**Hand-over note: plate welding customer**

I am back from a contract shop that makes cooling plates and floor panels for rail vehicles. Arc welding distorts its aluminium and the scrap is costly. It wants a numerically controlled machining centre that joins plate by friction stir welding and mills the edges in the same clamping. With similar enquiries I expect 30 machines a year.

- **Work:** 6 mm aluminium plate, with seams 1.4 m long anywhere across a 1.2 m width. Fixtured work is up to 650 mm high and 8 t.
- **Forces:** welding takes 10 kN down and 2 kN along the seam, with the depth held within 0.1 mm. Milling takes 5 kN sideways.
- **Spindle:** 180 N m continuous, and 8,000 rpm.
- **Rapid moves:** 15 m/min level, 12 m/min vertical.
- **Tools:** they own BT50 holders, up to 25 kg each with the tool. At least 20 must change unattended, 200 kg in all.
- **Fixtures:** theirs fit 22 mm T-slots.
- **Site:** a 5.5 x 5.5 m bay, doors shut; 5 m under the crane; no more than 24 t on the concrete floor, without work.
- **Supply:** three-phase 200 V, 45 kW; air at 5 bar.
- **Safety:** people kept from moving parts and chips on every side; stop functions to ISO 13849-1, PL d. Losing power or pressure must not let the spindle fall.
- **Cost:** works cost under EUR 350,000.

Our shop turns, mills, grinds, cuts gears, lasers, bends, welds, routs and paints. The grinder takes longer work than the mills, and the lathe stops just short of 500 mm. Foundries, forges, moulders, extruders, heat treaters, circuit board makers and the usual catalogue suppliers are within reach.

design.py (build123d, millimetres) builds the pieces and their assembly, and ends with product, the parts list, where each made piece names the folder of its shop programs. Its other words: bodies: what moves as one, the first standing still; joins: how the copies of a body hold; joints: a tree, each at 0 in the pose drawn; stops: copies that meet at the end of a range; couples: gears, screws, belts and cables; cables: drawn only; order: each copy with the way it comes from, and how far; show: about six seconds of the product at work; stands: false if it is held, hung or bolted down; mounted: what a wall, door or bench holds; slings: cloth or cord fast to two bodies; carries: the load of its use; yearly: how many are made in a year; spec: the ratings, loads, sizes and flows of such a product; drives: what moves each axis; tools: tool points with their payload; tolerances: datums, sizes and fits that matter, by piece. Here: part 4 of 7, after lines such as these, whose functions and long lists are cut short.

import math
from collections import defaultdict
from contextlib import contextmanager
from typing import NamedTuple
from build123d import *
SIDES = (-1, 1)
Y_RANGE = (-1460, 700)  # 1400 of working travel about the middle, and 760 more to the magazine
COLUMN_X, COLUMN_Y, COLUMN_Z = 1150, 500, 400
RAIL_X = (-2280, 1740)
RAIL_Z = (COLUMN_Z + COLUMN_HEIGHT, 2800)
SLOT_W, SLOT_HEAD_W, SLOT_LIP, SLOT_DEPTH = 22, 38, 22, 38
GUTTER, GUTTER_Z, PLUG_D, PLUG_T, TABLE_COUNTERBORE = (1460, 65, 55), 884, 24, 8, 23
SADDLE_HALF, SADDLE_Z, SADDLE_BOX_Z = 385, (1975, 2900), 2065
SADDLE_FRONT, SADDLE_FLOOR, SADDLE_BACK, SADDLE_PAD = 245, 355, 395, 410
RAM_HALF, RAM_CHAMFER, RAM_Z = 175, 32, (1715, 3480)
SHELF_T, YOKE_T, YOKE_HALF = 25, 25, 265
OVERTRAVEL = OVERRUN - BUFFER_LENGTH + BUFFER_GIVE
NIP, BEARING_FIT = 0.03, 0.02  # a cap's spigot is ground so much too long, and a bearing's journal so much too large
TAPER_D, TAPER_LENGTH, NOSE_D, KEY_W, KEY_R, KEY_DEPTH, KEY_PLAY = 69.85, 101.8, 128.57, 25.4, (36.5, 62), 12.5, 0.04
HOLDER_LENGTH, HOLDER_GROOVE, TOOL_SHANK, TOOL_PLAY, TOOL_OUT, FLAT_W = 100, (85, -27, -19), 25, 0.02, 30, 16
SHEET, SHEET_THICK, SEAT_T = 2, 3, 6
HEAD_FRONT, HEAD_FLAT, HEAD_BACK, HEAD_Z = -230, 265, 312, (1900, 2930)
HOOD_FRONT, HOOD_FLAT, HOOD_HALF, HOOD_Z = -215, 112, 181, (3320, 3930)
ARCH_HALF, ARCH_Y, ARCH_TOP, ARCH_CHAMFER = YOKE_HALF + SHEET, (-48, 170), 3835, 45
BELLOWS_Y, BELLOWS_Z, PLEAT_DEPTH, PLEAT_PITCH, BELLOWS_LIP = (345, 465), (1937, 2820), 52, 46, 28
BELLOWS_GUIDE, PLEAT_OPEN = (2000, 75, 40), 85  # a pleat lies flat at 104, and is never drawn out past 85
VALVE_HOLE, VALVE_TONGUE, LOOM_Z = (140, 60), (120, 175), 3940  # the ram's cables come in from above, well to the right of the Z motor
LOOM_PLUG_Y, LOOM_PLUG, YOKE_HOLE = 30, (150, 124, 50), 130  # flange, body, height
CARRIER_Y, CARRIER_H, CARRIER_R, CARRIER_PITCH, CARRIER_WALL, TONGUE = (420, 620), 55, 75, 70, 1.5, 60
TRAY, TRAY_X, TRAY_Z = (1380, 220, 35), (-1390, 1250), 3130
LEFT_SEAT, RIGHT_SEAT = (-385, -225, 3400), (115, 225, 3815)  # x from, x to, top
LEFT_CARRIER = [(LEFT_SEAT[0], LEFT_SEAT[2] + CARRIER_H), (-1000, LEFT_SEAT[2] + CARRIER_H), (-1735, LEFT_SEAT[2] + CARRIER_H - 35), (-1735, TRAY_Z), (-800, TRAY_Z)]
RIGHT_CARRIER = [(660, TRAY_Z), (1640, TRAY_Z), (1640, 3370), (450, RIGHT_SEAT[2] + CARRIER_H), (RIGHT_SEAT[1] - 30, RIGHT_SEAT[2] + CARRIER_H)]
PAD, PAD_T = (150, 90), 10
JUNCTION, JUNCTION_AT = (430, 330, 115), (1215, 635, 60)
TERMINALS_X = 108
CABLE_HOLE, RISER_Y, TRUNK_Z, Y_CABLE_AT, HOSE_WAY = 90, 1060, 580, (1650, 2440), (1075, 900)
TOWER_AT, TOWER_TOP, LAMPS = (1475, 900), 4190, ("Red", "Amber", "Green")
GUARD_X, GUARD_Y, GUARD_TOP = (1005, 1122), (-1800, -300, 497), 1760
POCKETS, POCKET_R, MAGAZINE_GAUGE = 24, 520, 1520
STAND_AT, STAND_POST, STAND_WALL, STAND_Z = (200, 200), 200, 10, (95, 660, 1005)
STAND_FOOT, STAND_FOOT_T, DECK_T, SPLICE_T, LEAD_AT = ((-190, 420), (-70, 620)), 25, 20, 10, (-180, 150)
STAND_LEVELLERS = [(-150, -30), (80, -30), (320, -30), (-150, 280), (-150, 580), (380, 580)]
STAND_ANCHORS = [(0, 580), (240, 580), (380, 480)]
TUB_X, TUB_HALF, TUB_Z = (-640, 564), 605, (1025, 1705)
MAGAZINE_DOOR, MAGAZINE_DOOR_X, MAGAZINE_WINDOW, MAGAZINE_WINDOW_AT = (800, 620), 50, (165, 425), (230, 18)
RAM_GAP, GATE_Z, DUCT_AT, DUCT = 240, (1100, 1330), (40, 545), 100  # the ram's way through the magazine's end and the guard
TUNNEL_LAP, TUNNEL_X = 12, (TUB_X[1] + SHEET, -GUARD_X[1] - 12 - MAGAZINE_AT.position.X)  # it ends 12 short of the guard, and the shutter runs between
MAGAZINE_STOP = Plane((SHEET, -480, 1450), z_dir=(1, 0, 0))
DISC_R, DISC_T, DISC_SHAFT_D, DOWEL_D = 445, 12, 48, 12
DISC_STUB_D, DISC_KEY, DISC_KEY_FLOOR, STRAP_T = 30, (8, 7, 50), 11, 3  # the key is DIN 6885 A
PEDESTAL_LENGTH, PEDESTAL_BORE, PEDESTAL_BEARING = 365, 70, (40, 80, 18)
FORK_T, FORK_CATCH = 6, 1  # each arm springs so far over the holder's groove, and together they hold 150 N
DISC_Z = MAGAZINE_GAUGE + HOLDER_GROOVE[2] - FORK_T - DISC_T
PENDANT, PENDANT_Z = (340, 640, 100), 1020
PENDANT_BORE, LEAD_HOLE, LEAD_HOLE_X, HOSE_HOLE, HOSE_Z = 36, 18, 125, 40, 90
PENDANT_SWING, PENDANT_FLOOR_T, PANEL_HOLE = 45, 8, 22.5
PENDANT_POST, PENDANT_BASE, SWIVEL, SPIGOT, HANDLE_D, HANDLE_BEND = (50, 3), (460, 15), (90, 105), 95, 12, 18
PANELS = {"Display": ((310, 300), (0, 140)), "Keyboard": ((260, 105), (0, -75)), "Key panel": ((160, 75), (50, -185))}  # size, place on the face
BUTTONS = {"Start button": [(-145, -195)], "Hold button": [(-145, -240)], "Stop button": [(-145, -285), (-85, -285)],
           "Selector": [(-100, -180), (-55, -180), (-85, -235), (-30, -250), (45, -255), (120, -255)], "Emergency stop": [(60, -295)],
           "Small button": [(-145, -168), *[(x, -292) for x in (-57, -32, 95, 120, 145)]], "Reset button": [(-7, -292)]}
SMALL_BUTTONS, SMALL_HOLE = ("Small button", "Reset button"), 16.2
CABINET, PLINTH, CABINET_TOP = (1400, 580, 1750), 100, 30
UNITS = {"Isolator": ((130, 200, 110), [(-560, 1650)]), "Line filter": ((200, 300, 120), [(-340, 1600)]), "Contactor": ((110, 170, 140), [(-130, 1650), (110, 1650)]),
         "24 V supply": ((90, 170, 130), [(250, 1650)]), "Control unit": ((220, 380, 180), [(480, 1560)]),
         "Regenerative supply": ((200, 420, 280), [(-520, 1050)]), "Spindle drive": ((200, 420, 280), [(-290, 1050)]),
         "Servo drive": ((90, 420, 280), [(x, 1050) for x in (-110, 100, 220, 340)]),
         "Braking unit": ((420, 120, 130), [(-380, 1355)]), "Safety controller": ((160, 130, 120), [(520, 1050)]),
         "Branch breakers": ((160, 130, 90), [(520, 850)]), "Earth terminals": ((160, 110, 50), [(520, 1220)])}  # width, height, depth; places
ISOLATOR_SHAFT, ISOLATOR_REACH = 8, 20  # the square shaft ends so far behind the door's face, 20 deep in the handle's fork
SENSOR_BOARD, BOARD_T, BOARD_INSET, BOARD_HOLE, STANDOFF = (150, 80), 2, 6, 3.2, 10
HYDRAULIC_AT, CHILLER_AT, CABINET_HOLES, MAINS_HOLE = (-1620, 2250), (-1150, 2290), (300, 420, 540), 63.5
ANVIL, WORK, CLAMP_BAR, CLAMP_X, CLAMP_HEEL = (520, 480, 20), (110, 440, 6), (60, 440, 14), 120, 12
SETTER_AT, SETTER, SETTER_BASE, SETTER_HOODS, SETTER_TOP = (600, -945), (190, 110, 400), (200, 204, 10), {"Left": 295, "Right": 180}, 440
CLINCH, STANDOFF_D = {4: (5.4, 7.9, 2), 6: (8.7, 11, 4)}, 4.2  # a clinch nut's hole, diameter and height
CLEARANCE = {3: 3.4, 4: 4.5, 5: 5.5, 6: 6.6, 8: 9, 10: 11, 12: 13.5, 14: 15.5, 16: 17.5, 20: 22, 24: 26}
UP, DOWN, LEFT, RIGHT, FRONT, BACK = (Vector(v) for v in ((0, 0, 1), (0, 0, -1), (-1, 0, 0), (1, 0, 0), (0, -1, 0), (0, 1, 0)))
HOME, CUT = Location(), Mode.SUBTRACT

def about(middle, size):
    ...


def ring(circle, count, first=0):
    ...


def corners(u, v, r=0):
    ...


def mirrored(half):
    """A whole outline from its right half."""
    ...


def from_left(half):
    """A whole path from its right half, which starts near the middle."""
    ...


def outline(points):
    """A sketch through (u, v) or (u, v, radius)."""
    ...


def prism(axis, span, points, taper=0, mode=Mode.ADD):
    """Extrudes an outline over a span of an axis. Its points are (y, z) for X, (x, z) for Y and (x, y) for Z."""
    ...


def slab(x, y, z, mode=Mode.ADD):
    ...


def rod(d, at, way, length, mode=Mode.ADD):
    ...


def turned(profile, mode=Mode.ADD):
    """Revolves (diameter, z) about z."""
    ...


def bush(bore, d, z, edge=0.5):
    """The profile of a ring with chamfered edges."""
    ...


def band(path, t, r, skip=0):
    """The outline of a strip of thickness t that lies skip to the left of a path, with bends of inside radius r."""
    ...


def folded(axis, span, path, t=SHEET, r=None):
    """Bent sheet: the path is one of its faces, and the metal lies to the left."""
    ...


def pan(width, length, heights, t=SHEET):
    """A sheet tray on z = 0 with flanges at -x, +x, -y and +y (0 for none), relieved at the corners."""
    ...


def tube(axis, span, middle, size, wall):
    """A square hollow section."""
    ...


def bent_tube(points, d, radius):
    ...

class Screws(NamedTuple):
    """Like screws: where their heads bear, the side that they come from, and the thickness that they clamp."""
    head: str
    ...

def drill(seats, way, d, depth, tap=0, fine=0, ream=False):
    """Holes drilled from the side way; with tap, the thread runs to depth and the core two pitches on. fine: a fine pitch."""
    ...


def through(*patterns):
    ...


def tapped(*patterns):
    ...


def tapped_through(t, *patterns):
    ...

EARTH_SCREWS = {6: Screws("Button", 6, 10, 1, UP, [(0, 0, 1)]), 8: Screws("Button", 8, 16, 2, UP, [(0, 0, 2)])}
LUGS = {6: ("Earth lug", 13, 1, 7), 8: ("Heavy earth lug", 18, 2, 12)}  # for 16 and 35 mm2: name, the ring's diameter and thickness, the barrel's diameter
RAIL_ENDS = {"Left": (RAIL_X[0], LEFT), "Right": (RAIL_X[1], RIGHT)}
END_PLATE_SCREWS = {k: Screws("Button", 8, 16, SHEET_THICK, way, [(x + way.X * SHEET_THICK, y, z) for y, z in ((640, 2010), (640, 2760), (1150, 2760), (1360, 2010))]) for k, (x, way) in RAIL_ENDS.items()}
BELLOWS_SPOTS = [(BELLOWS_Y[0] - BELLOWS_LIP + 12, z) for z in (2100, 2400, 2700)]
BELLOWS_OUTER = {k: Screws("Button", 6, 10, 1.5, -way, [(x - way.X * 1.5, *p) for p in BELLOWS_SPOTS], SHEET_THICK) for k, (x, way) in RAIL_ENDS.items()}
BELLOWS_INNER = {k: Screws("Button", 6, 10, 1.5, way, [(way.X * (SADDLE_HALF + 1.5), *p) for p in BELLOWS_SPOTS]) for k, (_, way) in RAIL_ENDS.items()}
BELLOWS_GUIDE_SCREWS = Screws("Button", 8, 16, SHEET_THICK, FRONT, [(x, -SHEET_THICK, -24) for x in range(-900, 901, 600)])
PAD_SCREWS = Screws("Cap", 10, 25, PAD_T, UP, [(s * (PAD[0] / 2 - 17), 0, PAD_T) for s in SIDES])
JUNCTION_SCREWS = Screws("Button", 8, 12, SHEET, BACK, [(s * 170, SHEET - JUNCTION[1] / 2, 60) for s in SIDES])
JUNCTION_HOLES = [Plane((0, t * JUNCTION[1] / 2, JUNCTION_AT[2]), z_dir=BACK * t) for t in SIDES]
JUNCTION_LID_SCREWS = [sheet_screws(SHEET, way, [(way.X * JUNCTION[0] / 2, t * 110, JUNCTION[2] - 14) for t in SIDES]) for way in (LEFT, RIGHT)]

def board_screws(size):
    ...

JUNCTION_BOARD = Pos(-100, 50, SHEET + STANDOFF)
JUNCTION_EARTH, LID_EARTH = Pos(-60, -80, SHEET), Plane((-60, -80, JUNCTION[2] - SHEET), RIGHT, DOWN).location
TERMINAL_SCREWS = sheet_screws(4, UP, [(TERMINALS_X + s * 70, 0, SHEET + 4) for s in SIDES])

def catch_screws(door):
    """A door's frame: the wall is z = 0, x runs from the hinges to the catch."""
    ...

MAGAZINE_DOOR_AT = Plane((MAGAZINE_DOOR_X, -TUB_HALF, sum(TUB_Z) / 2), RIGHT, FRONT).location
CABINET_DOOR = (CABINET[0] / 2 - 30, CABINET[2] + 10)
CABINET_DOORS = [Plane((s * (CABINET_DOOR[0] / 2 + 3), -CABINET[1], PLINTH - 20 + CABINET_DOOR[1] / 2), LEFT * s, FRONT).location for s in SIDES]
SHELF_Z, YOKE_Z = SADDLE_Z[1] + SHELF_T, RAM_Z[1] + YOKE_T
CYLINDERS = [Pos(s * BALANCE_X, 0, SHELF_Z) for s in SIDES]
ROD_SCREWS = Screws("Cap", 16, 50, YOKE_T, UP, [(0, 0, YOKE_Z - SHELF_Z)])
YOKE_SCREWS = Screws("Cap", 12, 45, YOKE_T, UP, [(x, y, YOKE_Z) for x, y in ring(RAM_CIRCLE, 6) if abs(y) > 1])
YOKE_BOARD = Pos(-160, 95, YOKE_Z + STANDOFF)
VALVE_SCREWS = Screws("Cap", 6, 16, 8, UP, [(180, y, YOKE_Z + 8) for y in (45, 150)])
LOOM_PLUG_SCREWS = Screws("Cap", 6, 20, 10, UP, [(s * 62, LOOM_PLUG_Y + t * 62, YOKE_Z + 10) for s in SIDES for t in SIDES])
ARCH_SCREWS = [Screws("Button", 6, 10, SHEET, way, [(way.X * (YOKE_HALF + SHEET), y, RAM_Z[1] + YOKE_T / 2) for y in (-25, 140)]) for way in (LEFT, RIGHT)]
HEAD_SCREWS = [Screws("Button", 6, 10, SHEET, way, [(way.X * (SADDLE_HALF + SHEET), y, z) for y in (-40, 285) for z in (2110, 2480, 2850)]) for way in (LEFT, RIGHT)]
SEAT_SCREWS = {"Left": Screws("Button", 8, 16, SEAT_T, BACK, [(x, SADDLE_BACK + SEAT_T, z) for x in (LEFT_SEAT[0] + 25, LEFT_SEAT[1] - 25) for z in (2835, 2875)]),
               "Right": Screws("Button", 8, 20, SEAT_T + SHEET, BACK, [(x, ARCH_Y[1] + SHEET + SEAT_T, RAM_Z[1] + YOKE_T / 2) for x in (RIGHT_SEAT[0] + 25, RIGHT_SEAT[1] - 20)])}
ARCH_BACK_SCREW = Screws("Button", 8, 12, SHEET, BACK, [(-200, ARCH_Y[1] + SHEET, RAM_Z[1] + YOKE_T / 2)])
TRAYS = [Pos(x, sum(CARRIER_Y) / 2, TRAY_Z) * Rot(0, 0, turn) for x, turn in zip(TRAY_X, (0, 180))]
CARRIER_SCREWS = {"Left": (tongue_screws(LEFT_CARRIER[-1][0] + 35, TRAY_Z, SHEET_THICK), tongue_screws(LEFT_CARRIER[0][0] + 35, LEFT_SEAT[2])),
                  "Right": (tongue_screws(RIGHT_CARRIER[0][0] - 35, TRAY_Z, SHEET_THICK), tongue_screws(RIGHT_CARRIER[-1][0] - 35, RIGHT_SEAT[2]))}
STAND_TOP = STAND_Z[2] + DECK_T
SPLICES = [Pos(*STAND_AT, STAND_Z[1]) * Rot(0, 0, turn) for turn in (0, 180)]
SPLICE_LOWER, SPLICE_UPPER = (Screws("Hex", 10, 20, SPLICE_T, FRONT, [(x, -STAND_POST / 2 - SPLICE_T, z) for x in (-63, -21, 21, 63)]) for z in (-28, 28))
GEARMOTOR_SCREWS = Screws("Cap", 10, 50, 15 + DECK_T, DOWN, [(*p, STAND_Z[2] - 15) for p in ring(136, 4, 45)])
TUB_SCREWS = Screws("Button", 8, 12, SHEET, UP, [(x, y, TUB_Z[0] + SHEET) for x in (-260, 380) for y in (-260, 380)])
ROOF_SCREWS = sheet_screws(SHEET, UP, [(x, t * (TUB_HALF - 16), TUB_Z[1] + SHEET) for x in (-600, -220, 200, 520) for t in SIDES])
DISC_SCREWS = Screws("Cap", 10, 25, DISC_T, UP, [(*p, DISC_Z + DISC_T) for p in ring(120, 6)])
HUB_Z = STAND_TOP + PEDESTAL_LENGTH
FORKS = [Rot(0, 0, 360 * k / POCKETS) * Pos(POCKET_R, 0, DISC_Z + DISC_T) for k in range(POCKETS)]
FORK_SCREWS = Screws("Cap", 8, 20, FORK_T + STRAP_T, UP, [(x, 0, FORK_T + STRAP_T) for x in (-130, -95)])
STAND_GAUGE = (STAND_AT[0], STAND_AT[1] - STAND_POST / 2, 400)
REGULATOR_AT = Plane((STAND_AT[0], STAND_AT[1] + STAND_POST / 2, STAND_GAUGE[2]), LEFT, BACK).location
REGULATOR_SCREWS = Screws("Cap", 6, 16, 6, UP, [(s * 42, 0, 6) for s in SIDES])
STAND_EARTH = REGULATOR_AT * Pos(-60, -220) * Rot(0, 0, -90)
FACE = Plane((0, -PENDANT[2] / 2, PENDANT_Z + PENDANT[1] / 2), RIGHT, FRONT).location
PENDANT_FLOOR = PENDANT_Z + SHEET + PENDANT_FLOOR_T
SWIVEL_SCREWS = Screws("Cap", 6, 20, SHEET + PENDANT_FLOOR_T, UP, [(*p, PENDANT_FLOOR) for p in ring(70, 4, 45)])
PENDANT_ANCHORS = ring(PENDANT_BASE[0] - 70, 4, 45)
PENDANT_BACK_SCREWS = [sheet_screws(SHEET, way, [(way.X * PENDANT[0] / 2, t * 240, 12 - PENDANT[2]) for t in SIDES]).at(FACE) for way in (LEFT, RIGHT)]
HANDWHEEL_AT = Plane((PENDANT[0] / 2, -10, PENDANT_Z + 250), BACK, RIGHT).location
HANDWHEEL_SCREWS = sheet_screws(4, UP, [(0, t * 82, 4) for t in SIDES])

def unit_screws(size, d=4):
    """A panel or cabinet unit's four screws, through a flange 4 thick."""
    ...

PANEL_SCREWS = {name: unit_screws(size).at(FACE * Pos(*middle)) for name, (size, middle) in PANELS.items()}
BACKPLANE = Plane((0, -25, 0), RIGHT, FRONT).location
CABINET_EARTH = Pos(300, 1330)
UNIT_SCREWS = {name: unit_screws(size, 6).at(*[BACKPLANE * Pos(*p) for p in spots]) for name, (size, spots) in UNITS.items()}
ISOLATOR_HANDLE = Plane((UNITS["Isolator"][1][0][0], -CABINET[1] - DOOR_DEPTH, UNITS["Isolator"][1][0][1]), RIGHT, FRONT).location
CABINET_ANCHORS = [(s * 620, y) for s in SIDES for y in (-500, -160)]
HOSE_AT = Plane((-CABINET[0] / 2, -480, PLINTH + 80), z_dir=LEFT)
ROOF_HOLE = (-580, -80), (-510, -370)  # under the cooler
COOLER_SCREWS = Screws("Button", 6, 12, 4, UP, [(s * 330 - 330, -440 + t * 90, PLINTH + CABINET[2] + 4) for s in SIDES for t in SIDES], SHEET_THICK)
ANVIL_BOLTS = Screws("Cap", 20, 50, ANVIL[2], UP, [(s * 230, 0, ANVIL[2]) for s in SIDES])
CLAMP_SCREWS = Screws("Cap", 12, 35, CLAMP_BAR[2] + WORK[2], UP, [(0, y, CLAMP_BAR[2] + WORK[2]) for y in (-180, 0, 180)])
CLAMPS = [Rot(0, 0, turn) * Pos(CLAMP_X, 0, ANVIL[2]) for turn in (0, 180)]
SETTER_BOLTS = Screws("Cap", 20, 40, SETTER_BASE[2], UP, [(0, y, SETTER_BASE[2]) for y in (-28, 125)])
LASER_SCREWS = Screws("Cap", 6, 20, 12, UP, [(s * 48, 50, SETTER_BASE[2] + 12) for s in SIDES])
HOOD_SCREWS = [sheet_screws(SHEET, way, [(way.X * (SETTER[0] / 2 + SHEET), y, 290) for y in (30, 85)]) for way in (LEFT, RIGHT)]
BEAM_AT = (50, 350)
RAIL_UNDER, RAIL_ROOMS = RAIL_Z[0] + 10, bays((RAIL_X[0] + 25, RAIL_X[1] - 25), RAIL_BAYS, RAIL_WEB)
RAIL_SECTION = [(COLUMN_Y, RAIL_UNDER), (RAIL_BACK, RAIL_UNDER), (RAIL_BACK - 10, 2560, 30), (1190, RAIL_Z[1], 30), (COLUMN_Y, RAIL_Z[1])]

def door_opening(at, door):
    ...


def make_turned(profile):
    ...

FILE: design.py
def make_yoke():
    front = HOOD_HALF - 11
    with BuildPart() as yoke:
        prism("Z", (RAM_Z[1], YOKE_Z), mirrored([(front - RAM_CHAMFER, -RAM_HALF), (front, RAM_CHAMFER - RAM_HALF), (front, ARCH_Y[0] + 2, 6), (YOKE_HALF, ARCH_Y[0] + 2), (YOKE_HALF, ARCH_Y[1])]))
        rod(YOKE_HOLE, (0, LOOM_PLUG_Y, RAM_Z[1]), UP, YOKE_T, CUT)
        through(YOKE_SCREWS, ROD_SCREWS.at(*CYLINDERS))
        tapped(VALVE_SCREWS, LOOM_PLUG_SCREWS, *ARCH_SCREWS, SEAT_SCREWS["Right"], ARCH_BACK_SCREW)
        drill(standoff_seats(SENSOR_BOARD, YOKE_BOARD), UP, 3, 6, tap=True)
    return yoke.part

def make_loom_plug():
    """The spindle gets its leads and hoses on the bench. They are drawn up through the ram and plugged in here from below, before this is screwed down"""
    square, d, height = LOOM_PLUG
    with BuildPart() as plug:
        prism("Z", (YOKE_Z, YOKE_Z + LOOM_PLUG_SCREWS.grip), corners(about(0, square), about(LOOM_PLUG_Y, square), 8))
        rod(d, (0, LOOM_PLUG_Y, RAM_Z[1]), UP, YOKE_T + height)
        through(LOOM_PLUG_SCREWS)
    return plug.part


def make_valve_block():
    with BuildPart() as valve:
        slab((150, 210), (35, 160), (YOKE_Z, YOKE_Z + 8))
        slab((150, 210), (58, 137), (YOKE_Z + 8, YOKE_Z + 90))
        rod(44, (180, 98, YOKE_Z + 90), UP, 70)
        through(VALVE_SCREWS)
    return valve.part


def make_head_cover():
    x = SADDLE_HALF + SHEET
    with BuildPart() as cover:
        folded("Z", HEAD_Z, from_left([(HEAD_FLAT, HEAD_FRONT), (x, HEAD_FRONT + x - HEAD_FLAT), (x, HEAD_BACK)]), r=4)
        through(*HEAD_SCREWS)
    return cover.part


HOOD_RIGHT = [(HOOD_FLAT, HOOD_FRONT), (HOOD_HALF, HOOD_FRONT + HOOD_HALF - HOOD_FLAT), (HOOD_HALF, ARCH_Y[0] - SHEET)]
ARCH_RIGHT = [(ARCH_HALF, ARCH_TOP - ARCH_CHAMFER), (ARCH_HALF - ARCH_CHAMFER, ARCH_TOP)]


def make_hood():
    with BuildPart() as hood:
        folded("Z", HOOD_Z, from_left(HOOD_RIGHT), r=4)
    return hood.part


def make_hood_lid():
    top = HOOD_Z[1] + SHEET
    with BuildPart() as lid:
        folded("X", about(0, 2 * HOOD_HALF - 6), [(ARCH_Y[0], ARCH_TOP + 0.5), (ARCH_Y[0], top), (ARCH_Y[0] - 20, top)])
        prism("Z", (HOOD_Z[1], top), mirrored([*HOOD_RIGHT[:2], (HOOD_HALF, ARCH_Y[0] - 7)]))
    return lid.part


def make_valve_cover():
    with BuildPart() as cover:
        folded("Y", ARCH_Y, mirrored([(ARCH_HALF, RAM_Z[1] + 1), *ARCH_RIGHT]))
        slab(about(VALVE_HOLE[0], VALVE_TONGUE[0] + 1), about(ARCH_Y[1], 2 * VALVE_TONGUE[1] + 1), about(ARCH_TOP, 10), CUT)  # for the back's tongue
        through(*ARCH_SCREWS)
    return cover.part


def make_valve_cover_front():
    with BuildPart() as front:
        prism("Y", (ARCH_Y[0] - SHEET, ARCH_Y[0]), mirrored([(ARCH_HALF, YOKE_Z + 1), *ARCH_RIGHT]))
    return front.part


def make_valve_cover_back():
    """It stays on the yoke with the cables when the hood is lifted off"""
    y = ARCH_Y[1] + SHEET
    with BuildPart() as back:
        prism("Y", (ARCH_Y[1], y), mirrored([(ARCH_HALF, RAM_Z[1] + 1), *ARCH_RIGHT]))
        slab(about(VALVE_HOLE[0], VALVE_TONGUE[0] + 2 * SHEET), about(y, 10), about(ARCH_TOP, 16), CUT)
        folded("X", about(VALVE_HOLE[0], VALVE_TONGUE[0]), [(y, ARCH_TOP - 20), (y, ARCH_TOP), (ARCH_Y[1] - VALVE_TONGUE[1], ARCH_TOP)])
        rod(CABLE_HOLE, (*VALVE_HOLE, ARCH_TOP), DOWN, SHEET, CUT)
        through(SEAT_SCREWS["Right"], ARCH_BACK_SCREW)
    return back.part


def make_carrier_seat(hand):
    (x0, x1, top), y, low = (LEFT_SEAT, SADDLE_BACK, BELLOWS_Z[1] - 5) if hand == "Left" else (RIGHT_SEAT, ARCH_Y[1] + SHEET, RAM_Z[1] - 2)
    with BuildPart() as bracket:
        folded("X", (x0, x1), [(CARRIER_Y[1], top), (y, top), (y, low)], SEAT_T, 8)
        tapped(CARRIER_SCREWS[hand][1])
        through(SEAT_SCREWS[hand])
    return bracket.part


def make_carrier(hand):
    path, wall = LEFT_CARRIER if hand == "Left" else RIGHT_CARRIER, CARRIER_WALL
    middle = carrier_line(path)
    with BuildPart() as carrier:
        prism("Y", CARRIER_Y, band(path, CARRIER_H, CARRIER_R))
        prism("Y", (CARRIER_Y[0] + wall, CARRIER_Y[1] - wall), band(path, CARRIER_H - 2 * wall, CARRIER_R + wall, wall), mode=CUT)
        count = int(middle.length / CARRIER_PITCH)
        with Locations(*[Plane(middle @ (k / count), middle % (k / count), BACK).location for k in range(1, count)]):  # the gaps between the links' crossbars
            Box(0.4 * CARRIER_PITCH, 3 * CARRIER_H, CARRIER_Y[1] - CARRIER_Y[0] - 24, mode=CUT)
        for screws in CARRIER_SCREWS[hand]:
            x, _, z = screws.seats[0]
            slab(about(x, TONGUE + 12), (CARRIER_Y[0] + wall, CARRIER_Y[1] - wall), (z - wall, z))
            through(screws)
    return carrier.part


def carrier_line(path):
    """A carrier's outer face, along its middle."""
    with BuildLine() as line:
        FilletPolyline(*[(x, sum(CARRIER_Y) / 2, z) for x, z in path], radius=CARRIER_R + CARRIER_H)
    return line.wire()


def pleats(hand):
    """As many as the saddle's farthest place asks for, or more."""
    x, way = RAIL_ENDS[hand]
    drawn = abs(x) - SADDLE_HALF
    return max(round(drawn / PLEAT_PITCH), math.ceil((drawn + max(-way.X * y for y in Y_RANGE) + OVERTRAVEL) / PLEAT_OPEN))


def make_bellows(hand):
    x, way = RAIL_ENDS[hand]
    a, b = sorted((x, way.X * SADDLE_HALF))
    folds = 2 * pleats(hand)

    def section(inset, t, lip=0):
        (y0, y1), (z0, z1) = BELLOWS_Y, BELLOWS_Z
        shape = lambda i, out: [(y1, z0 + i), (y0 + i - out, z0 + i), (y0 + i - out, z1 - i), (y1, z1 - i)]
        return shape(inset, lip) + shape(inset + t, 0)[::-1]

    with BuildPart() as bellows:
        add(Solid.make_loft([Wire.make_polygon([(a + 1.5 + k * (b - a - 3) / folds, *p) for p in section((PLEAT_DEPTH - 2.5) * (1 - k % 2), 2.5)]) for k in range(folds + 1)], ruled=True))
        for end in ((a, a + 1.5), (b - 1.5, b)):
            prism("X", end, section(0, PLEAT_DEPTH, BELLOWS_LIP))
        through(BELLOWS_OUTER[hand], BELLOWS_INNER[hand])
    return bellows.part


def make_bellows_guide():
    """The bellows' pleats ride on it"""
    length, depth, height = BELLOWS_GUIDE
    with BuildPart() as guide:
        folded("X", about(0, length), [(0, -height), (0, 0), (-depth, 0)], SHEET_THICK)
        through(BELLOWS_GUIDE_SCREWS)
    return guide.part


def make_rail_end_plate():
    y = BELLOWS_Y[0] - BELLOWS_LIP
    screws = END_PLATE_SCREWS["Right"].at(Pos(-RAIL_X[1], 0, 0))
    with BuildPart() as plate:
        prism("X", (0, SHEET_THICK), [(y, BELLOWS_Z[0], 4), (COLUMN_Y, BELLOWS_Z[0]), (COLUMN_Y + 40, RAIL_UNDER), *RAIL_SECTION[1:4], (COLUMN_Y + 30, RAIL_Z[1]), (COLUMN_Y, BELLOWS_Z[1]), (y, BELLOWS_Z[1], 4)])
        through(screws)
        drill([(0, *p) for p in BELLOWS_SPOTS], LEFT, CLINCH[6][0], SHEET_THICK + 0.5)
    return plate.part


def make_carrier_tray():
    with BuildPart() as tray:
        folded("X", about(0, TRAY[0]), mirrored([(TRAY[1] / 2, -TRAY[2]), (TRAY[1] / 2, 0)]), SHEET_THICK)
        tapped(CARRIER_SCREWS["Left"][0].at(TRAYS[0].inverse()))
    return tray.part


def standoff_seats(size, at):
    posts = board_screws(size).at(at)
    return [p - posts.way * (BOARD_T + STANDOFF) for p in posts.seats]


def make_junction_box():
    with BuildPart() as box:
        add(pan(*JUNCTION))
        through(JUNCTION_SCREWS, *JUNCTION_LID_SCREWS)
        for hole in JUNCTION_HOLES:  # cable ways
            drill([hole.origin], hole.z_dir, CABLE_HOLE, 3)
        drill(standoff_seats(SENSOR_BOARD, JUNCTION_BOARD), UP, STANDOFF_D, 3)
        drill([JUNCTION_EARTH.position], UP, 6, 3)
        tapped(TERMINAL_SCREWS)
    return box.part


def make_junction_lid():
    with BuildPart() as lid:
        add(Pos(0, 0, JUNCTION[2]) * Rot(180, 0, 0) * pan(JUNCTION[0] - 2 * SHEET, JUNCTION[1] - 2 * SHEET - 0.6, (26, 26, 0, 0)))
        tapped(*JUNCTION_LID_SCREWS)
        drill([LID_EARTH.position], DOWN, 6, 3)
    return lid.part


def make_terminal_strip():
    with BuildPart() as strip:
        slab(about(TERMINALS_X, 156), about(0, 36), (SHEET, SHEET + 4))
        with Locations((TERMINALS_X, 0, SHEET + 4)), GridLocations(12, 0, 10, 1):
            Box(11.5, 50, 42, align=(Align.CENTER, Align.CENTER, Align.MIN))
        through(TERMINAL_SCREWS)
    return strip.part


def make_cable_bush(hole):
    """Soft rubber, a little larger than its hole"""
    with BuildPart() as bush:
        turned([(hole - 7, 3), (hole + 8, 3), (hole + 10, 2), (hole + 10, 0), (hole + 0.4, 0), (hole + 0.4, -9), (hole - 2, -11), (hole - 7, -11)])
    return bush.part


def make_gland(hole, cable):
    """Its cap nut grips the cable"""
    with BuildPart() as gland:
        turned([(cable, 38), (hole, 38), (hole + 6, 32), (hole + 6, 10), (hole + 12, 10), (hole + 12, 0), (hole - 0.5, 0), (hole - 0.5, -12), (cable, -12)])
    return gland.part


def make_earth_lug(d):
    _, across, t, barrel = LUGS[d]
    with BuildPart() as lug:
        rod(across, (0, 0, 0), UP, t)
        slab((0, across + 1), about(0, barrel), (0, t))
        rod(barrel, (across - 2, 0, barrel / 2), RIGHT, 12)
        rod(d + 0.4, (0, 0, 0), UP, t, CUT)
    return lug.part


def make_board(size):
    with BuildPart() as board:
        slab(about(0, size[0]), about(0, size[1]), (0, BOARD_T))
        for x, y, _ in board_screws(size).seats:
            rod(BOARD_HOLE, (x, y, 0), UP, BOARD_T, CUT)
    return board.part


def make_standoff():
    with BuildPart() as standoff:
        with BuildSketch():
            RegularPolygon(2.75, 6, major_radius=False)
        extrude(amount=-STANDOFF)
        rod(3, (0, 0, -STANDOFF), DOWN, 5)
        rod(3, (0, 0, 0), DOWN, 6.5, CUT)
    return standoff.part


def make_signal_tower():
    top = TOWER_TOP - RAIL_Z[1]
    with BuildPart() as tower:
        prism("Z", (0, PAD_T), corners(about(0, PAD[0]), about(0, 60), 12))
        turned([(0, PAD_T), (44, PAD_T), (44, 50), (25, 60), (25, top - 190), (50, top - 180), (50, top - 150), (0, top - 150)])
        through(PAD_SCREWS)
    return tower.part


def make_signal_lamp():
    with BuildPart() as lamp:
        turned([(0, 0), (50, 0), (50, 46), (47, 48), (50, 50), (0, 50)])
    return lamp.part


# ---------------------------------------------------------------- tool magazine

PEDESTAL_PROFILE = [(PEDESTAL_BEARING[1] + 1, 0), (159, 0), (160, 0.5), (160, 29), (158, 30), (104, 30), (104, PEDESTAL_LENGTH - 1), (102, PEDESTAL_LENGTH), (PEDESTAL_BEARING[1] + 1, PEDESTAL_LENGTH),
                    (PEDESTAL_BEARING[1], PEDESTAL_LENGTH - 0.5), (PEDESTAL_BEARING[1], PEDESTAL_LENGTH - PEDESTAL_BEARING[2]), (PEDESTAL_BORE, PEDESTAL_LENGTH - PEDESTAL_BEARING[2]),
                    (PEDESTAL_BORE, PEDESTAL_BEARING[2]), (PEDESTAL_BEARING[1], PEDESTAL_BEARING[2]), (PEDESTAL_BEARING[1], 0.5)]
DISC_SHAFT_Z, PIN_Z, DISC_KEY_Z = (STAND_Z[2] - 58, HUB_Z + 50), HUB_Z + 28, STAND_Z[2] - 30
DISC_JOURNAL = PEDESTAL_BEARING[0] + BEARING_FIT
DISC_SHAFT_PROFILE = [(0, DISC_SHAFT_Z[0]), (DISC_STUB_D - 2, DISC_SHAFT_Z[0]), (DISC_STUB_D - 0.03, DISC_SHAFT_Z[0] + 1), (DISC_STUB_D - 0.03, STAND_Z[2]), (38, STAND_Z[2]), (DISC_JOURNAL, STAND_Z[2] + 1),
                      *[(d, z) for z, pair in ((STAND_TOP + PEDESTAL_BEARING[2], (DISC_JOURNAL, DISC_SHAFT_D)), (HUB_Z - PEDESTAL_BEARING[2], (DISC_SHAFT_D, DISC_JOURNAL))) for d in pair],
                      (DISC_JOURNAL, DISC_SHAFT_Z[1] - 1), (38, DISC_SHAFT_Z[1]), (0, DISC_SHAFT_Z[1])]
HUB_PROFILE = [(41, HUB_Z), (52, HUB_Z), (52, HUB_Z + 3), (68, HUB_Z + 3), (70, HUB_Z + 4), (70, DISC_Z - 20), (148, DISC_Z - 20), (150, DISC_Z - 19), (150, DISC_Z - 1), (148, DISC_Z), (59.6, DISC_Z),
               (59.6, DISC_Z + 9), (57.6, DISC_Z + 10), (DISC_JOURNAL + 0.04, DISC_Z + 10), (DISC_JOURNAL + 0.04, HUB_Z + 0.5)]


def make_stand_foot():
    with BuildPart() as foot:
        prism("Z", (STAND_Z[0] - STAND_FOOT_T, STAND_Z[0]), corners(*STAND_FOOT, 25))
        drill([(*p, STAND_Z[0]) for p in STAND_LEVELLERS], UP, 24, STAND_FOOT_T + 6, tap=True)
        drill([(*p, STAND_Z[0]) for p in STAND_ANCHORS], UP, CLEARANCE[16], STAND_FOOT_T + 0.5)
    return foot.part


def make_stand_post(upper):
    with BuildPart() as post:
        tube("Z", STAND_Z[upper:upper + 2], STAND_AT, STAND_POST, STAND_WALL)
        tapped(*[(SPLICE_UPPER if upper else SPLICE_LOWER).at(at) for at in SPLICES])
        if not upper:
            drill([STAND_GAUGE], FRONT, 12, 14, tap=True, fine=1.5)
            drill([REGULATOR_AT.position], BACK, 10, STAND_WALL + 0.5)  # for the gauge's tube
            tapped_through(STAND_WALL, REGULATOR_SCREWS.at(REGULATOR_AT), EARTH_SCREWS[6].at(STAND_EARTH))
    return post.part


def make_air_regulator():
    with BuildPart() as regulator:
        slab(about(0, 104), about(0, 40), (0, 6))
        slab(about(0, 60), about(0, 70), (6, 66))
        rod(44, (0, -35, 36), FRONT, 100)  # the filter's bowl
        rod(36, (0, 35, 36), BACK, 50)  # the knob
        through(REGULATOR_SCREWS)
    return regulator.part


def make_splice_plate():
    with BuildPart() as plate:
        prism("Y", (-STAND_POST / 2 - SPLICE_T, -STAND_POST / 2), corners(about(0, 160), about(0, 110), 6))
        through(SPLICE_LOWER, SPLICE_UPPER)
    return plate.part


def make_stand_deck():
    with BuildPart() as deck:
        prism("Z", (STAND_Z[2], STAND_TOP), corners((-300, 420), (-300, 420), 25))
        rod(72, (0, 0, STAND_Z[2]), UP, DECK_T, CUT)
        rod(HOSE_HOLE, (*LEAD_AT, STAND_Z[2]), UP, DECK_T, CUT)
        drill([(x, y, STAND_Z[2]) for x, y, _ in GEARMOTOR_SCREWS.seats], DOWN, CLEARANCE[10], DECK_T + 0.5)
        tapped(TUB_SCREWS)
    return deck.part


def make_pedestal():
    with BuildPart() as pedestal:
        turned(PEDESTAL_PROFILE)
        tapped(GEARMOTOR_SCREWS.at(Pos(0, 0, -STAND_TOP)))
    return pedestal.part


def make_disc_key():
    with BuildPart() as key:
        with BuildSketch(Plane((DISC_KEY_FLOOR, 0, DISC_KEY_Z), UP, RIGHT)):
            SlotOverall(DISC_KEY[2], DISC_KEY[0])
        extrude(amount=DISC_KEY[1])
    return key.part


def make_disc_shaft():
    with BuildPart() as shaft:
        turned(DISC_SHAFT_PROFILE)
        add(make_disc_key(), mode=CUT)
        drill([(20, 0, PIN_Z)], RIGHT, DOWEL_D, 42, ream=True)
    return shaft.part


def make_disc_hub():
    with BuildPart() as hub:
        turned(HUB_PROFILE)
        drill([(x, y, DISC_Z) for x, y, _ in DISC_SCREWS.seats], UP, 10, 23, tap=True)
        drill([(35, 0, PIN_Z)], RIGHT, DOWEL_D, 72, ream=True)
    return hub.part


def make_tool_disc():
    with BuildPart() as disc:
        rod(2 * DISC_R, (0, 0, DISC_Z), UP, DISC_T)
        rod(60, (0, 0, DISC_Z), UP, DISC_T, CUT)
        for p in ring(460, 6, 30):
            rod(170, (*p, DISC_Z), UP, DISC_T, CUT)
        through(DISC_SCREWS)
        tapped_through(DISC_T, FORK_SCREWS.at(*FORKS))
    return disc.part


def lengthwise(half):
    """An outline that is even about x, from its (y, x, radius) on one side."""
    return [(x, y, r) for y, x, r in mirrored(half)]


def make_tool_fork():
    throat = HOLDER_GROOVE[0] / 2 - FORK_CATCH
    with BuildPart() as fork:
        prism("Z", (0, FORK_T), lengthwise([(22, -148, 5), (22, -76, 10), (51, -30, 25), (51, 22, 2)]))
        rod(HOLDER_GROOVE[0] + 0.2, (0, 0, 0), UP, FORK_T, CUT)
        prism("Z", (0, FORK_T), lengthwise([(14, -84, 6), (14, -73.5, 10), (42, -29, 4), (30, -22, 0)]), mode=CUT)  # leaves two springy arms, 8 wide
        prism("Z", (0, FORK_T), lengthwise([(throat, 0, 0), (throat, 10, 0), (throat + 3, 23, 0)]), mode=CUT)
        through(FORK_SCREWS)
    return fork.part


def make_fork_strap():
    """Its tongue lies in the holder's key slot, and keeps that in line with the spindle's keys"""
    with BuildPart() as strap:
        prism("Z", (FORK_T, FORK_T + STRAP_T), lengthwise([(20, -146, 5), (20, -82, 3), (KEY_W / 2 - 0.1, -72, 0), (KEY_W / 2 - 0.1, -41, 0), (KEY_W / 2 - 2, -36.5, 0)]))
        through(FORK_SCREWS)
    return strap.part


def make_gearmotor():
    z = STAND_Z[2]
    with BuildPart() as motor:
        prism("Z", (z - 15, z), corners((-65, 65), (-65, 65), 8))
        turned([(0, z - 15), (112, z - 15), (112, z - 140), (104, z - 140), (104, z - 150), (118, z - 150), (118, z - 300), (96, z - 304), (90, z - 340), (0, z - 340)])
        rod(60.1, (0, 0, z), DOWN, 60, CUT)
        rod(30, (0, 0, z - 290), LEFT, 80)
        through(GEARMOTOR_SCREWS._replace(grip=15))
    return motor.part


def make_gearmotor_output():
    z = (STAND_Z[2] - 60, STAND_Z[2] - 1)
    with BuildPart() as hollow_shaft:
        turned(bush(DISC_STUB_D, 60, z))
        slab((0, DISC_KEY_FLOOR + DISC_KEY[1] + 0.3), about(0, DISC_KEY[0] + 0.04), z, CUT)
    return hollow_shaft.part


def make_magazine_tub():
    with BuildPart() as tub:
        folded("X", TUB_X, from_left([(TUB_HALF, TUB_Z[0]), (TUB_HALF, TUB_Z[1]), (TUB_HALF - 30, TUB_Z[1])]))
        rod(166, (0, 0, TUB_Z[0]), UP, SHEET, CUT)
        rod(HOSE_HOLE, (*LEAD_AT, TUB_Z[0]), UP, SHEET, CUT)
        door_opening(MAGAZINE_DOOR_AT, MAGAZINE_DOOR)
        through(TUB_SCREWS)
        tapped(ROOF_SCREWS)
    return tub.part


def make_magazine_end(notched):
    notch = [(RAM_GAP, TUB_Z[1]), (RAM_GAP, GATE_Z[0], 30)] * notched
    with BuildPart() as end:
        prism("X", (0, SHEET), mirrored([(TUB_HALF, TUB_Z[0], 4), (TUB_HALF, TUB_Z[1], 4), *notch]))
        if notched:
            drill([MAGAZINE_STOP.origin], RIGHT, PANEL_HOLE, 3)
    return end.part


def make_magazine_tunnel():
    """Two of these wall in the ram's way from the magazine to the guard, as high as the guard"""
    y, z = RAM_GAP + TUNNEL_LAP, GATE_Z[0] - TUNNEL_LAP
    with BuildPart() as half:
        folded("X", about(0, TUNNEL_X[1] - TUNNEL_X[0]), [(0, z), (y, z), (y, GUARD_TOP)])
    return half.part


def make_magazine_roof():
    x0, x1 = TUB_X[0] - SHEET, TUB_X[1] + SHEET
    with BuildPart() as roof:
        prism("Z", (TUB_Z[1], TUB_Z[1] + SHEET), lengthwise([(TUB_HALF, x0, 4), (TUB_HALF, x1, 4), (RAM_GAP, x1, 4), (RAM_GAP, POCKET_R - RAM_GAP, 30)]))
        rod(HOSE_HOLE, (*DUCT_AT, TUB_Z[1]), UP, SHEET, CUT)
        through(ROOF_SCREWS)
    return roof.part


# ---------------------------------------------------------------- pendant and cabinet

SWIVEL_PROFILE = [(PENDANT_POST[0] + 1.2, -SWIVEL[1]), (SWIVEL[0] - 24, -SWIVEL[1]), (SWIVEL[0], 22 - SWIVEL[1]), (SWIVEL[0], -1), (SWIVEL[0] - 2, 0), (PENDANT_BORE, 0), (PENDANT_BORE, -20), (PENDANT_POST[0] + 0.2, -20), (PENDANT_POST[0] + 0.2, 0.5 - SWIVEL[1])]
POST_TOP, CLAMP_Z, STOP_SLOT = PENDANT_Z - 22, -60, 14
STOP_SCREW = Screws("Cap", 12, 25, 0, BACK, [(0, SWIVEL[0] / 2, CLAMP_Z)])
STOP_FLOOR = (SWIVEL[0] / 2 - STOP_SCREW.length) * math.cos(math.radians(PENDANT_SWING)) - (STOP_SCREW.d / 2 - 0.6) * math.sin(math.radians(PENDANT_SWING))
SPIGOT_PROFILE = [(PENDANT_BORE, POST_TOP - SPIGOT - 15), (42.5, POST_TOP - SPIGOT - 15), (43.5, POST_TOP - SPIGOT - 14.5), (43.5, POST_TOP - SPIGOT), (PENDANT_POST[0], POST_TOP - SPIGOT),
                  (PENDANT_POST[0], POST_TOP - 1), (PENDANT_POST[0] - 2, POST_TOP), (PENDANT_BORE, POST_TOP)]


def make_pendant_base():
    with BuildPart() as base:
        rod(PENDANT_BASE[0], (0, 0, 0), UP, PENDANT_BASE[1])
        drill([(*p, PENDANT_BASE[1]) for p in PENDANT_ANCHORS], UP, CLEARANCE[16], PENDANT_BASE[1] + 0.5)
    return base.part


def make_pendant_post():
    with BuildPart() as post:
        rod(PENDANT_POST[0], (0, 0, PENDANT_BASE[1]), UP, POST_TOP - SPIGOT - PENDANT_BASE[1])
        rod(PENDANT_POST[0] - 2 * PENDANT_POST[1], (0, 0, PENDANT_BASE[1]), UP, POST_TOP - SPIGOT - PENDANT_BASE[1], CUT)
        drill([(0, PENDANT_POST[0] / 2, HOSE_Z)], BACK, 32, 18)
    return post.part


def make_hose_gland():
    with BuildPart() as gland:
        turned([(27, -6), (32, -6), (32, 6), (42, 6), (42, 34), (38, 38), (30.2, 38), (30.2, 6), (27, 6)])
    return gland.part


def make_pendant_spigot():
    """The stop screw's tip runs in its slot, and meets the floor at each end of the swing."""
    with BuildPart() as spigot:
        turned(SPIGOT_PROFILE)
        slab(about(0, PENDANT_POST[0]), (STOP_FLOOR, PENDANT_POST[0]), about(PENDANT_Z + CLAMP_Z, STOP_SLOT), CUT)
    return spigot.part


def make_pendant_floor():
    """It leads the swivel's moment into the case's sides"""
    x = PENDANT[0] / 2 - SHEET
    with BuildPart() as floor:
        prism("Z", (PENDANT_Z + SHEET, PENDANT_FLOOR), mirrored([(x, -45), (x, 24), (x - 10, 24), (x - 10, 45, 3)]))
        for d, at in ((PENDANT_BORE, 0), (LEAD_HOLE, LEAD_HOLE_X)):
            rod(d, (at, 0, PENDANT_FLOOR), DOWN, PENDANT_FLOOR_T, CUT)
        through(SWIVEL_SCREWS)
    return floor.part


def make_handle_pad():
    """It backs the case's wall under an end of the side handle"""
    with BuildPart() as pad:
        prism("X", (SHEET, SHEET + SHEET_THICK), corners(about(0, 44), about(0, 50), 6))
    return pad.part


def make_pendant_swivel():
    with BuildPart() as swivel:
        turned(SWIVEL_PROFILE)
        tapped(SWIVEL_SCREWS.at(Pos(0, 0, -PENDANT_Z)))
        for way in (FRONT, BACK):  # for the friction screw and the stop screw
            drill([way * SWIVEL[0] / 2 + UP * CLAMP_Z], way, 12, 24, tap=True)
    return swivel.part


def make_pendant_case():
    with BuildPart() as case:
        add(FACE * Rot(180, 0, 0) * pan(*PENDANT))
        for (width, height), middle in PANELS.values():
            extrude(Plane(FACE) * outline(corners(about(middle[0], width - 10), about(middle[1], height - 28), 3)), -SHEET, mode=CUT)
        for kind, spots in BUTTONS.items():
            drill([(FACE * Pos(*p)).position for p in spots], FRONT, SMALL_HOLE if kind in SMALL_BUTTONS else PANEL_HOLE, 3)
        drill([(0, 0, PENDANT_Z)], DOWN, PENDANT_BORE, 3)
        drill([(LEAD_HOLE_X, 0, PENDANT_Z)], DOWN, LEAD_HOLE, 3)
        through(SWIVEL_SCREWS, *PENDANT_BACK_SCREWS)
        tapped(*PANEL_SCREWS.values(), HANDWHEEL_SCREWS.at(HANDWHEEL_AT))
    return case.part


def make_pendant_back():
    with BuildPart() as back:
        add(FACE * Pos(0, 0, -PENDANT[2]) * pan(PENDANT[0] - 2 * SHEET, PENDANT[1] - 2 * SHEET - 0.6, (24, 24, 0, 0)))
        tapped(*PENDANT_BACK_SCREWS)
    return back.part


def make_handle(points):
    with BuildPart() as handle:
        bent_tube(points, HANDLE_D, HANDLE_BEND)
    return handle.part


def make_panel(name):
    size = PANELS[name][0]
    middle, pitch, count = {"Display": ((0, -118), (22, 0), (12, 1)), "Keyboard": ((0, 0), (18, 18), (13, 4)), "Key panel": ((0, 0), (20, 16), (7, 3))}[name]
    with BuildPart() as panel:
        prism("Z", (0, 4), corners(about(0, size[0]), about(0, size[1]), 4))
        slab(about(0, size[0] - 14), about(0, size[1] - 32), (-45, 0))
        with Locations((*middle, 4)), GridLocations(*pitch, *count):
            Box(14, 12, 4)
        through(unit_screws(size))
    return panel.part


def make_screen():
    with BuildPart() as screen:
        slab(about(0, 265), about(18, 200), (4, 5))
    return screen.part


def make_button(kind):
    cap = {"Emergency stop": [(20, 6), (20, 16), (40, 18), (40, 26), (28, 32), (0, 33)], "Selector": [(24, 6), (22, 12), (0, 12)], "Isolator handle": [(64, 6), (64, 14), (0, 14)]}.get(kind, [(24, 6), (24, 12), (22, 13), (0, 13)])
    with BuildPart() as button:
        turned([(0, -40), (22, -40), (22, 0), (30, 0), (30, 6), *cap])
        if kind == "Selector":
            slab((-3, 3), (-10, 10), (12, 24))
        if kind == "Isolator handle":
            slab((-9, 9), (-60, 25), (14, 44))
            slab(about(0, 30), about(0, ISOLATOR_SHAFT + 0.3), (-40, 2 - ISOLATOR_REACH), CUT)  # a fork, which takes the breaker's shaft as the door shuts
    return button.part


def make_small_button():
    with BuildPart() as button:
        turned([(0, -30), (15.8, -30), (15.8, 0), (22, 0), (22, 5), (17, 5), (17, 9), (15, 10), (0, 10)])
    return button.part


def make_handwheel():
    with BuildPart() as handwheel:
        slab((-20, 20), (-90, 90), (0, 4))
        prism("Z", (4, 38), corners((-36, 36), (-72, 72), 12))
        rod(58, (0, -25, 38), UP, 16)
        rod(12, (0, -44, 54), UP, 14)
        for x in (-16, 16):
            rod(18, (x, 42, 38), UP, 12)
        through(HANDWHEEL_SCREWS)
    return handwheel.part


CABINET_WALL_Z = (PLINTH, PLINTH + CABINET[2] - CABINET_TOP)

def make_cabinet_pan(top):
    with BuildPart() as part:
        add(Pos(0, -CABINET[1] / 2, (PLINTH + CABINET[2]) * top) * Rot(180 * top, 0, 0) * pan(*CABINET[:2], CABINET_TOP if top else PLINTH, SHEET_THICK))
        if top:
            tapped(COOLER_SCREWS)
            prism("Z", (CABINET_WALL_Z[1], CABINET_WALL_Z[1] + 40), corners(*ROOF_HOLE, 10), mode=CUT)
        else:
            drill([(*p, 0) for p in CABINET_ANCHORS], DOWN, CLEARANCE[12], SHEET_THICK + 0.5)
    return part.part


def make_cabinet_side(s):
    x = CABINET[0] / 2
    with BuildPart() as wall:
        folded("Z", CABINET_WALL_Z, [(s * (x - 45), -CABINET[1]), (s * x, -CABINET[1]), (s * x, -SHEET)][::s])
        if s < 0:
            drill([HOSE_AT.origin], LEFT, HOSE_HOLE, 3)
    return wall.part


def make_cabinet_back():
    with BuildPart() as back:
        prism("Y", (-SHEET, 0), corners(about(0, CABINET[0]), CABINET_WALL_Z))
        for x, d in zip(CABINET_HOLES, (CABLE_HOLE, CABLE_HOLE, MAINS_HOLE)):  # cable ways
            drill([(x, 0, TRUNK_Z)], BACK, d, 3)
    return back.part


def make_cabinet_mullion():
    with BuildPart() as mullion:
        prism("Y", (-CABINET[1], SHEET - CABINET[1]), corners((-40, 40), CABINET_WALL_Z))
        tapped(*[catch_screws(CABINET_DOOR).at(at) for at in CABINET_DOORS])
    return mullion.part


def make_mounting_plate():
    with BuildPart() as plate:
        add(BACKPLANE * Pos(0, 1275, 0) * Rot(180, 0, 0) * pan(1280, 1040, (23, 23, 0, 0)))
        tapped(*UNIT_SCREWS.values())
        drill([(BACKPLANE * CABINET_EARTH).position], FRONT, 8, 3)
    return plate.part


def make_cabinet_unit(name):
    width, height, depth = size = UNITS[name][0]
    with BuildPart() as unit:
        slab(about(0, width), about(0, height), (0, 4))
        slab(about(0, width), about(0, height - 32), (4, depth - 14))
        for t in SIDES:  # terminals and keyed sockets
            slab(about(0, width - 24), about(t * (height / 2 - 40), 26), (depth - 14, depth))
        if name == "Isolator":  # its shaft reaches to the handle in the door
            slab(about(0, ISOLATOR_SHAFT), about(0, ISOLATOR_SHAFT), (depth - 14, BACKPLANE.position.Y - ISOLATOR_HANDLE.position.Y - ISOLATOR_REACH))
        through(unit_screws(size, 6))
    return unit.part


def make_cabinet_cooler():
    z = PLINTH + CABINET[2]
    with BuildPart() as cooler:
        slab((-675, 15), (-560, -320), (z, z + 4))
        prism("Z", (z + 4, z + 115), corners((-645, -15), (-565, -315), 10))
        through(COOLER_SCREWS)
    return cooler.part


def make_hydraulic_unit():
    with BuildPart() as unit:
        prism("Z", (0, 300), corners((-150, 150), (-200, 200), 12))
        rod(170, (-30, -80, 300), UP, 220)
        slab((-60, 100), (70, 160), (300, 420))
    return unit.part


def make_oil_chiller():
    with BuildPart() as chiller:
        prism("Z", (0, 1050), corners((-220, 220), (-240, 240), 15))
        rod(340, (0, 0, 1050), UP, 30)
        with Locations(*[(0, 240, z) for z in range(420, 920, 50)]):
            Box(340, 16, 22, mode=CUT)
    return chiller.part


# ---------------------------------------------------------------- on the table


def make_t_nut():
    """DIN 508 for a 22 slot; z = 0 is the table's top."""
    with BuildPart() as nut:
        prism("Y", (-17.5, 17.5), mirrored([(17.5, -36), (17.5, -SLOT_LIP), (10.85, -SLOT_LIP), (10.85, -8)]))
        rod(20, (0, 0, 0), DOWN, 40, CUT)
    return nut.part


def make_plug():
    """Rubber, a little larger than its seat; it is prised out to reach the screw."""
    with BuildPart() as plug:
        turned([(0, 0), (PLUG_D + 0.6, 0), (PLUG_D + 0.6, 1 - PLUG_T), (PLUG_D - 0.5, -PLUG_T), (0, -PLUG_T)])
    return plug.part


def make_anvil():
    with BuildPart() as anvil:
        prism("Z", (0, ANVIL[2]), corners(about(0, ANVIL[0]), about(0, ANVIL[1]), 15))
        through(ANVIL_BOLTS)
        tapped(CLAMP_SCREWS.at(*CLAMPS))
    return anvil.part


def make_workpiece():
    with BuildPart() as plate:
        slab((-CLAMP_X, WORK[0] - CLAMP_X), about(0, WORK[1]), (0, WORK[2]))
    return plate.part


def make_clamp_bar():
    with BuildPart() as bar:
        slab(about(0, CLAMP_BAR[0]), about(0, CLAMP_BAR[1]), (0, WORK[2] + CLAMP_BAR[2]))
        slab((-CLAMP_BAR[0] / 2, CLAMP_BAR[0] / 2 - CLAMP_HEEL), about(0, CLAMP_BAR[1]), (0, WORK[2]), CUT)
        through(CLAMP_SCREWS._replace(grip=CLAMP_BAR[2]))
    return bar.part


def make_setter_base():
    with BuildPart() as base:
        prism("Z", (0, SETTER_BASE[2]), corners(about(0, SETTER_BASE[0]), about(48, SETTER_BASE[1]), 6))
        through(SETTER_BOLTS)
        drill([(x, y, SETTER_BASE[2]) for x, y, _ in LASER_SCREWS.seats], UP, 6, SETTER_BASE[2] + 3, tap=True)
    return base.part


def make_setter_stand():
    half, depth, height = SETTER[0] / 2, *SETTER[1:]
    with BuildPart() as stand:
        folded("Z", (SETTER_BASE[2], SETTER_BASE[2] + height), [(-half, depth), (-half, 0), (half, 0), (half, depth)])
        prism("Y", (0, SHEET), corners((-55, 55), (35, 230), 6), mode=CUT)
        rod(14, (-half, *BEAM_AT), RIGHT, 2 * half, CUT)
        tapped(*HOOD_SCREWS)
    return stand.part


def make_setter_hood(hand):
    width, depth, height = SETTER[0] + 2 * SHEET, SETTER[1] + SHEET, SETTER_HOODS[hand]
    with BuildPart() as hood:
        add(Plane((0, -SHEET, SETTER_TOP - height / 2), LEFT, BACK) * pan(width, height, (depth, depth, 0, depth)))
        rod(14, (-width / 2, *BEAM_AT), RIGHT, width, CUT)
        through(*HOOD_SCREWS)
    return hood.part


def make_laser_head():
    y, z = BEAM_AT
    with BuildPart() as head:
        prism("Z", (SETTER_BASE[2], SETTER_BASE[2] + 12), corners((-58, 58), about(y, 64), 10))
        rod(60, (0, y, SETTER_BASE[2] + 12), UP, z - 50)
        slab((-35, 35), about(y, 60), about(z, 70))
        through(LASER_SCREWS)
    return head.part


# ---------------------------------------------------------------- standard parts


def make_screw(head, d, length):
    with BuildPart() as screw:
        if head == "Hex":
            with BuildSketch():
                RegularPolygon({10: 8, 24: 18}[d], 6, major_radius=False)
            extrude(amount={10: 6.4, 24: 15}[d])
            rod(d, (0, 0, 0), DOWN, length)
        else:
            across, high = {"Cap": ({4: 7, 6: 10, 8: 13, 10: 16}.get(d, 1.5 * d), d), "Button": ({4: 7.6, 5: 9.5, 6: 10.5, 8: 14}.get(d), 0.55 * d), "Pan": (5.6, 0.8 * d)}[head]
            crown = [(across, 0.9 * high), (across - 0.2 * d, high)] if head == "Cap" else [(across, 0.3 * high), (0.6 * across, high)]
            turned([(0, -length), (d - 1.2, -length), (d, 0.6 - length), (d, 0), (across, 0), *crown, (0, high)])
            with BuildSketch(Plane.XY.offset(high)):
                RegularPolygon((0.4 if head == "Cap" else 0.3) * d, 6, major_radius=False)
            extrude(amount=-0.55 * high, mode=CUT)
    return screw.part


def make_clinch_nut(d):
    hole, across, height = CLINCH[d]
    return make_turned([(d, -0.9), (hole, -0.9), (hole, 0), (across, 0), (across, height), (d, height)])


def make_pin(d, length):
    return make_turned([(0, 0), (d - 1.2, 0), (d, 0.6), (d, length - 0.6), (d - 1.2, length), (0, length)])


def make_stud(d):
    return make_turned([(0, 0), (d, 0), (d, 2 * d - 0.6), (d - 1.2, 2 * d), (0, 2 * d)])


def make_clinch_standoff():
    return make_turned([(3, 0), (STANDOFF_D, 0), (STANDOFF_D, SHEET + STANDOFF), (3, SHEET + STANDOFF)])


def make_anchor(d, grip):
    """With its washer and nut; its length in the floor is left off"""
    with BuildPart() as anchor:
        turned([(0, 0), (d, 0), (d, grip), (1.9 * d, grip), (1.9 * d, grip + 0.2 * d), (d, grip + 0.2 * d), (d, grip + 1.4 * d), (0, grip + 1.4 * d)])
        with BuildSketch(Plane.XY.offset(grip + 0.2 * d)):
            RegularPolygon(0.75 * d, 6, major_radius=False)
        extrude(amount=0.9 * d)
    return anchor.part


def make_set_screw(d, length):
    with BuildPart() as screw:
        turned([(0, -length), (d - 1.2, -length), (d, 0.6 - length), (d, 0), (0, 0)])
        with BuildSketch():
            RegularPolygon(d / 4, 6, major_radius=False)
        extrude(amount=-0.35 * length, mode=CUT)
    return screw.part


def make_nut(d, flats, height):
    with BuildPart() as nut:
        with BuildSketch():
            RegularPolygon(flats / 2, 6, major_radius=False)
            Circle(d / 2, mode=CUT)
        extrude(amount=height)
    return nut.part


# ---------------------------------------------------------------- where each copy stands, and the order of assembly

PLACES, BODIES, SCREWS = defaultdict(list), defaultdict(list, frame=[]), {}
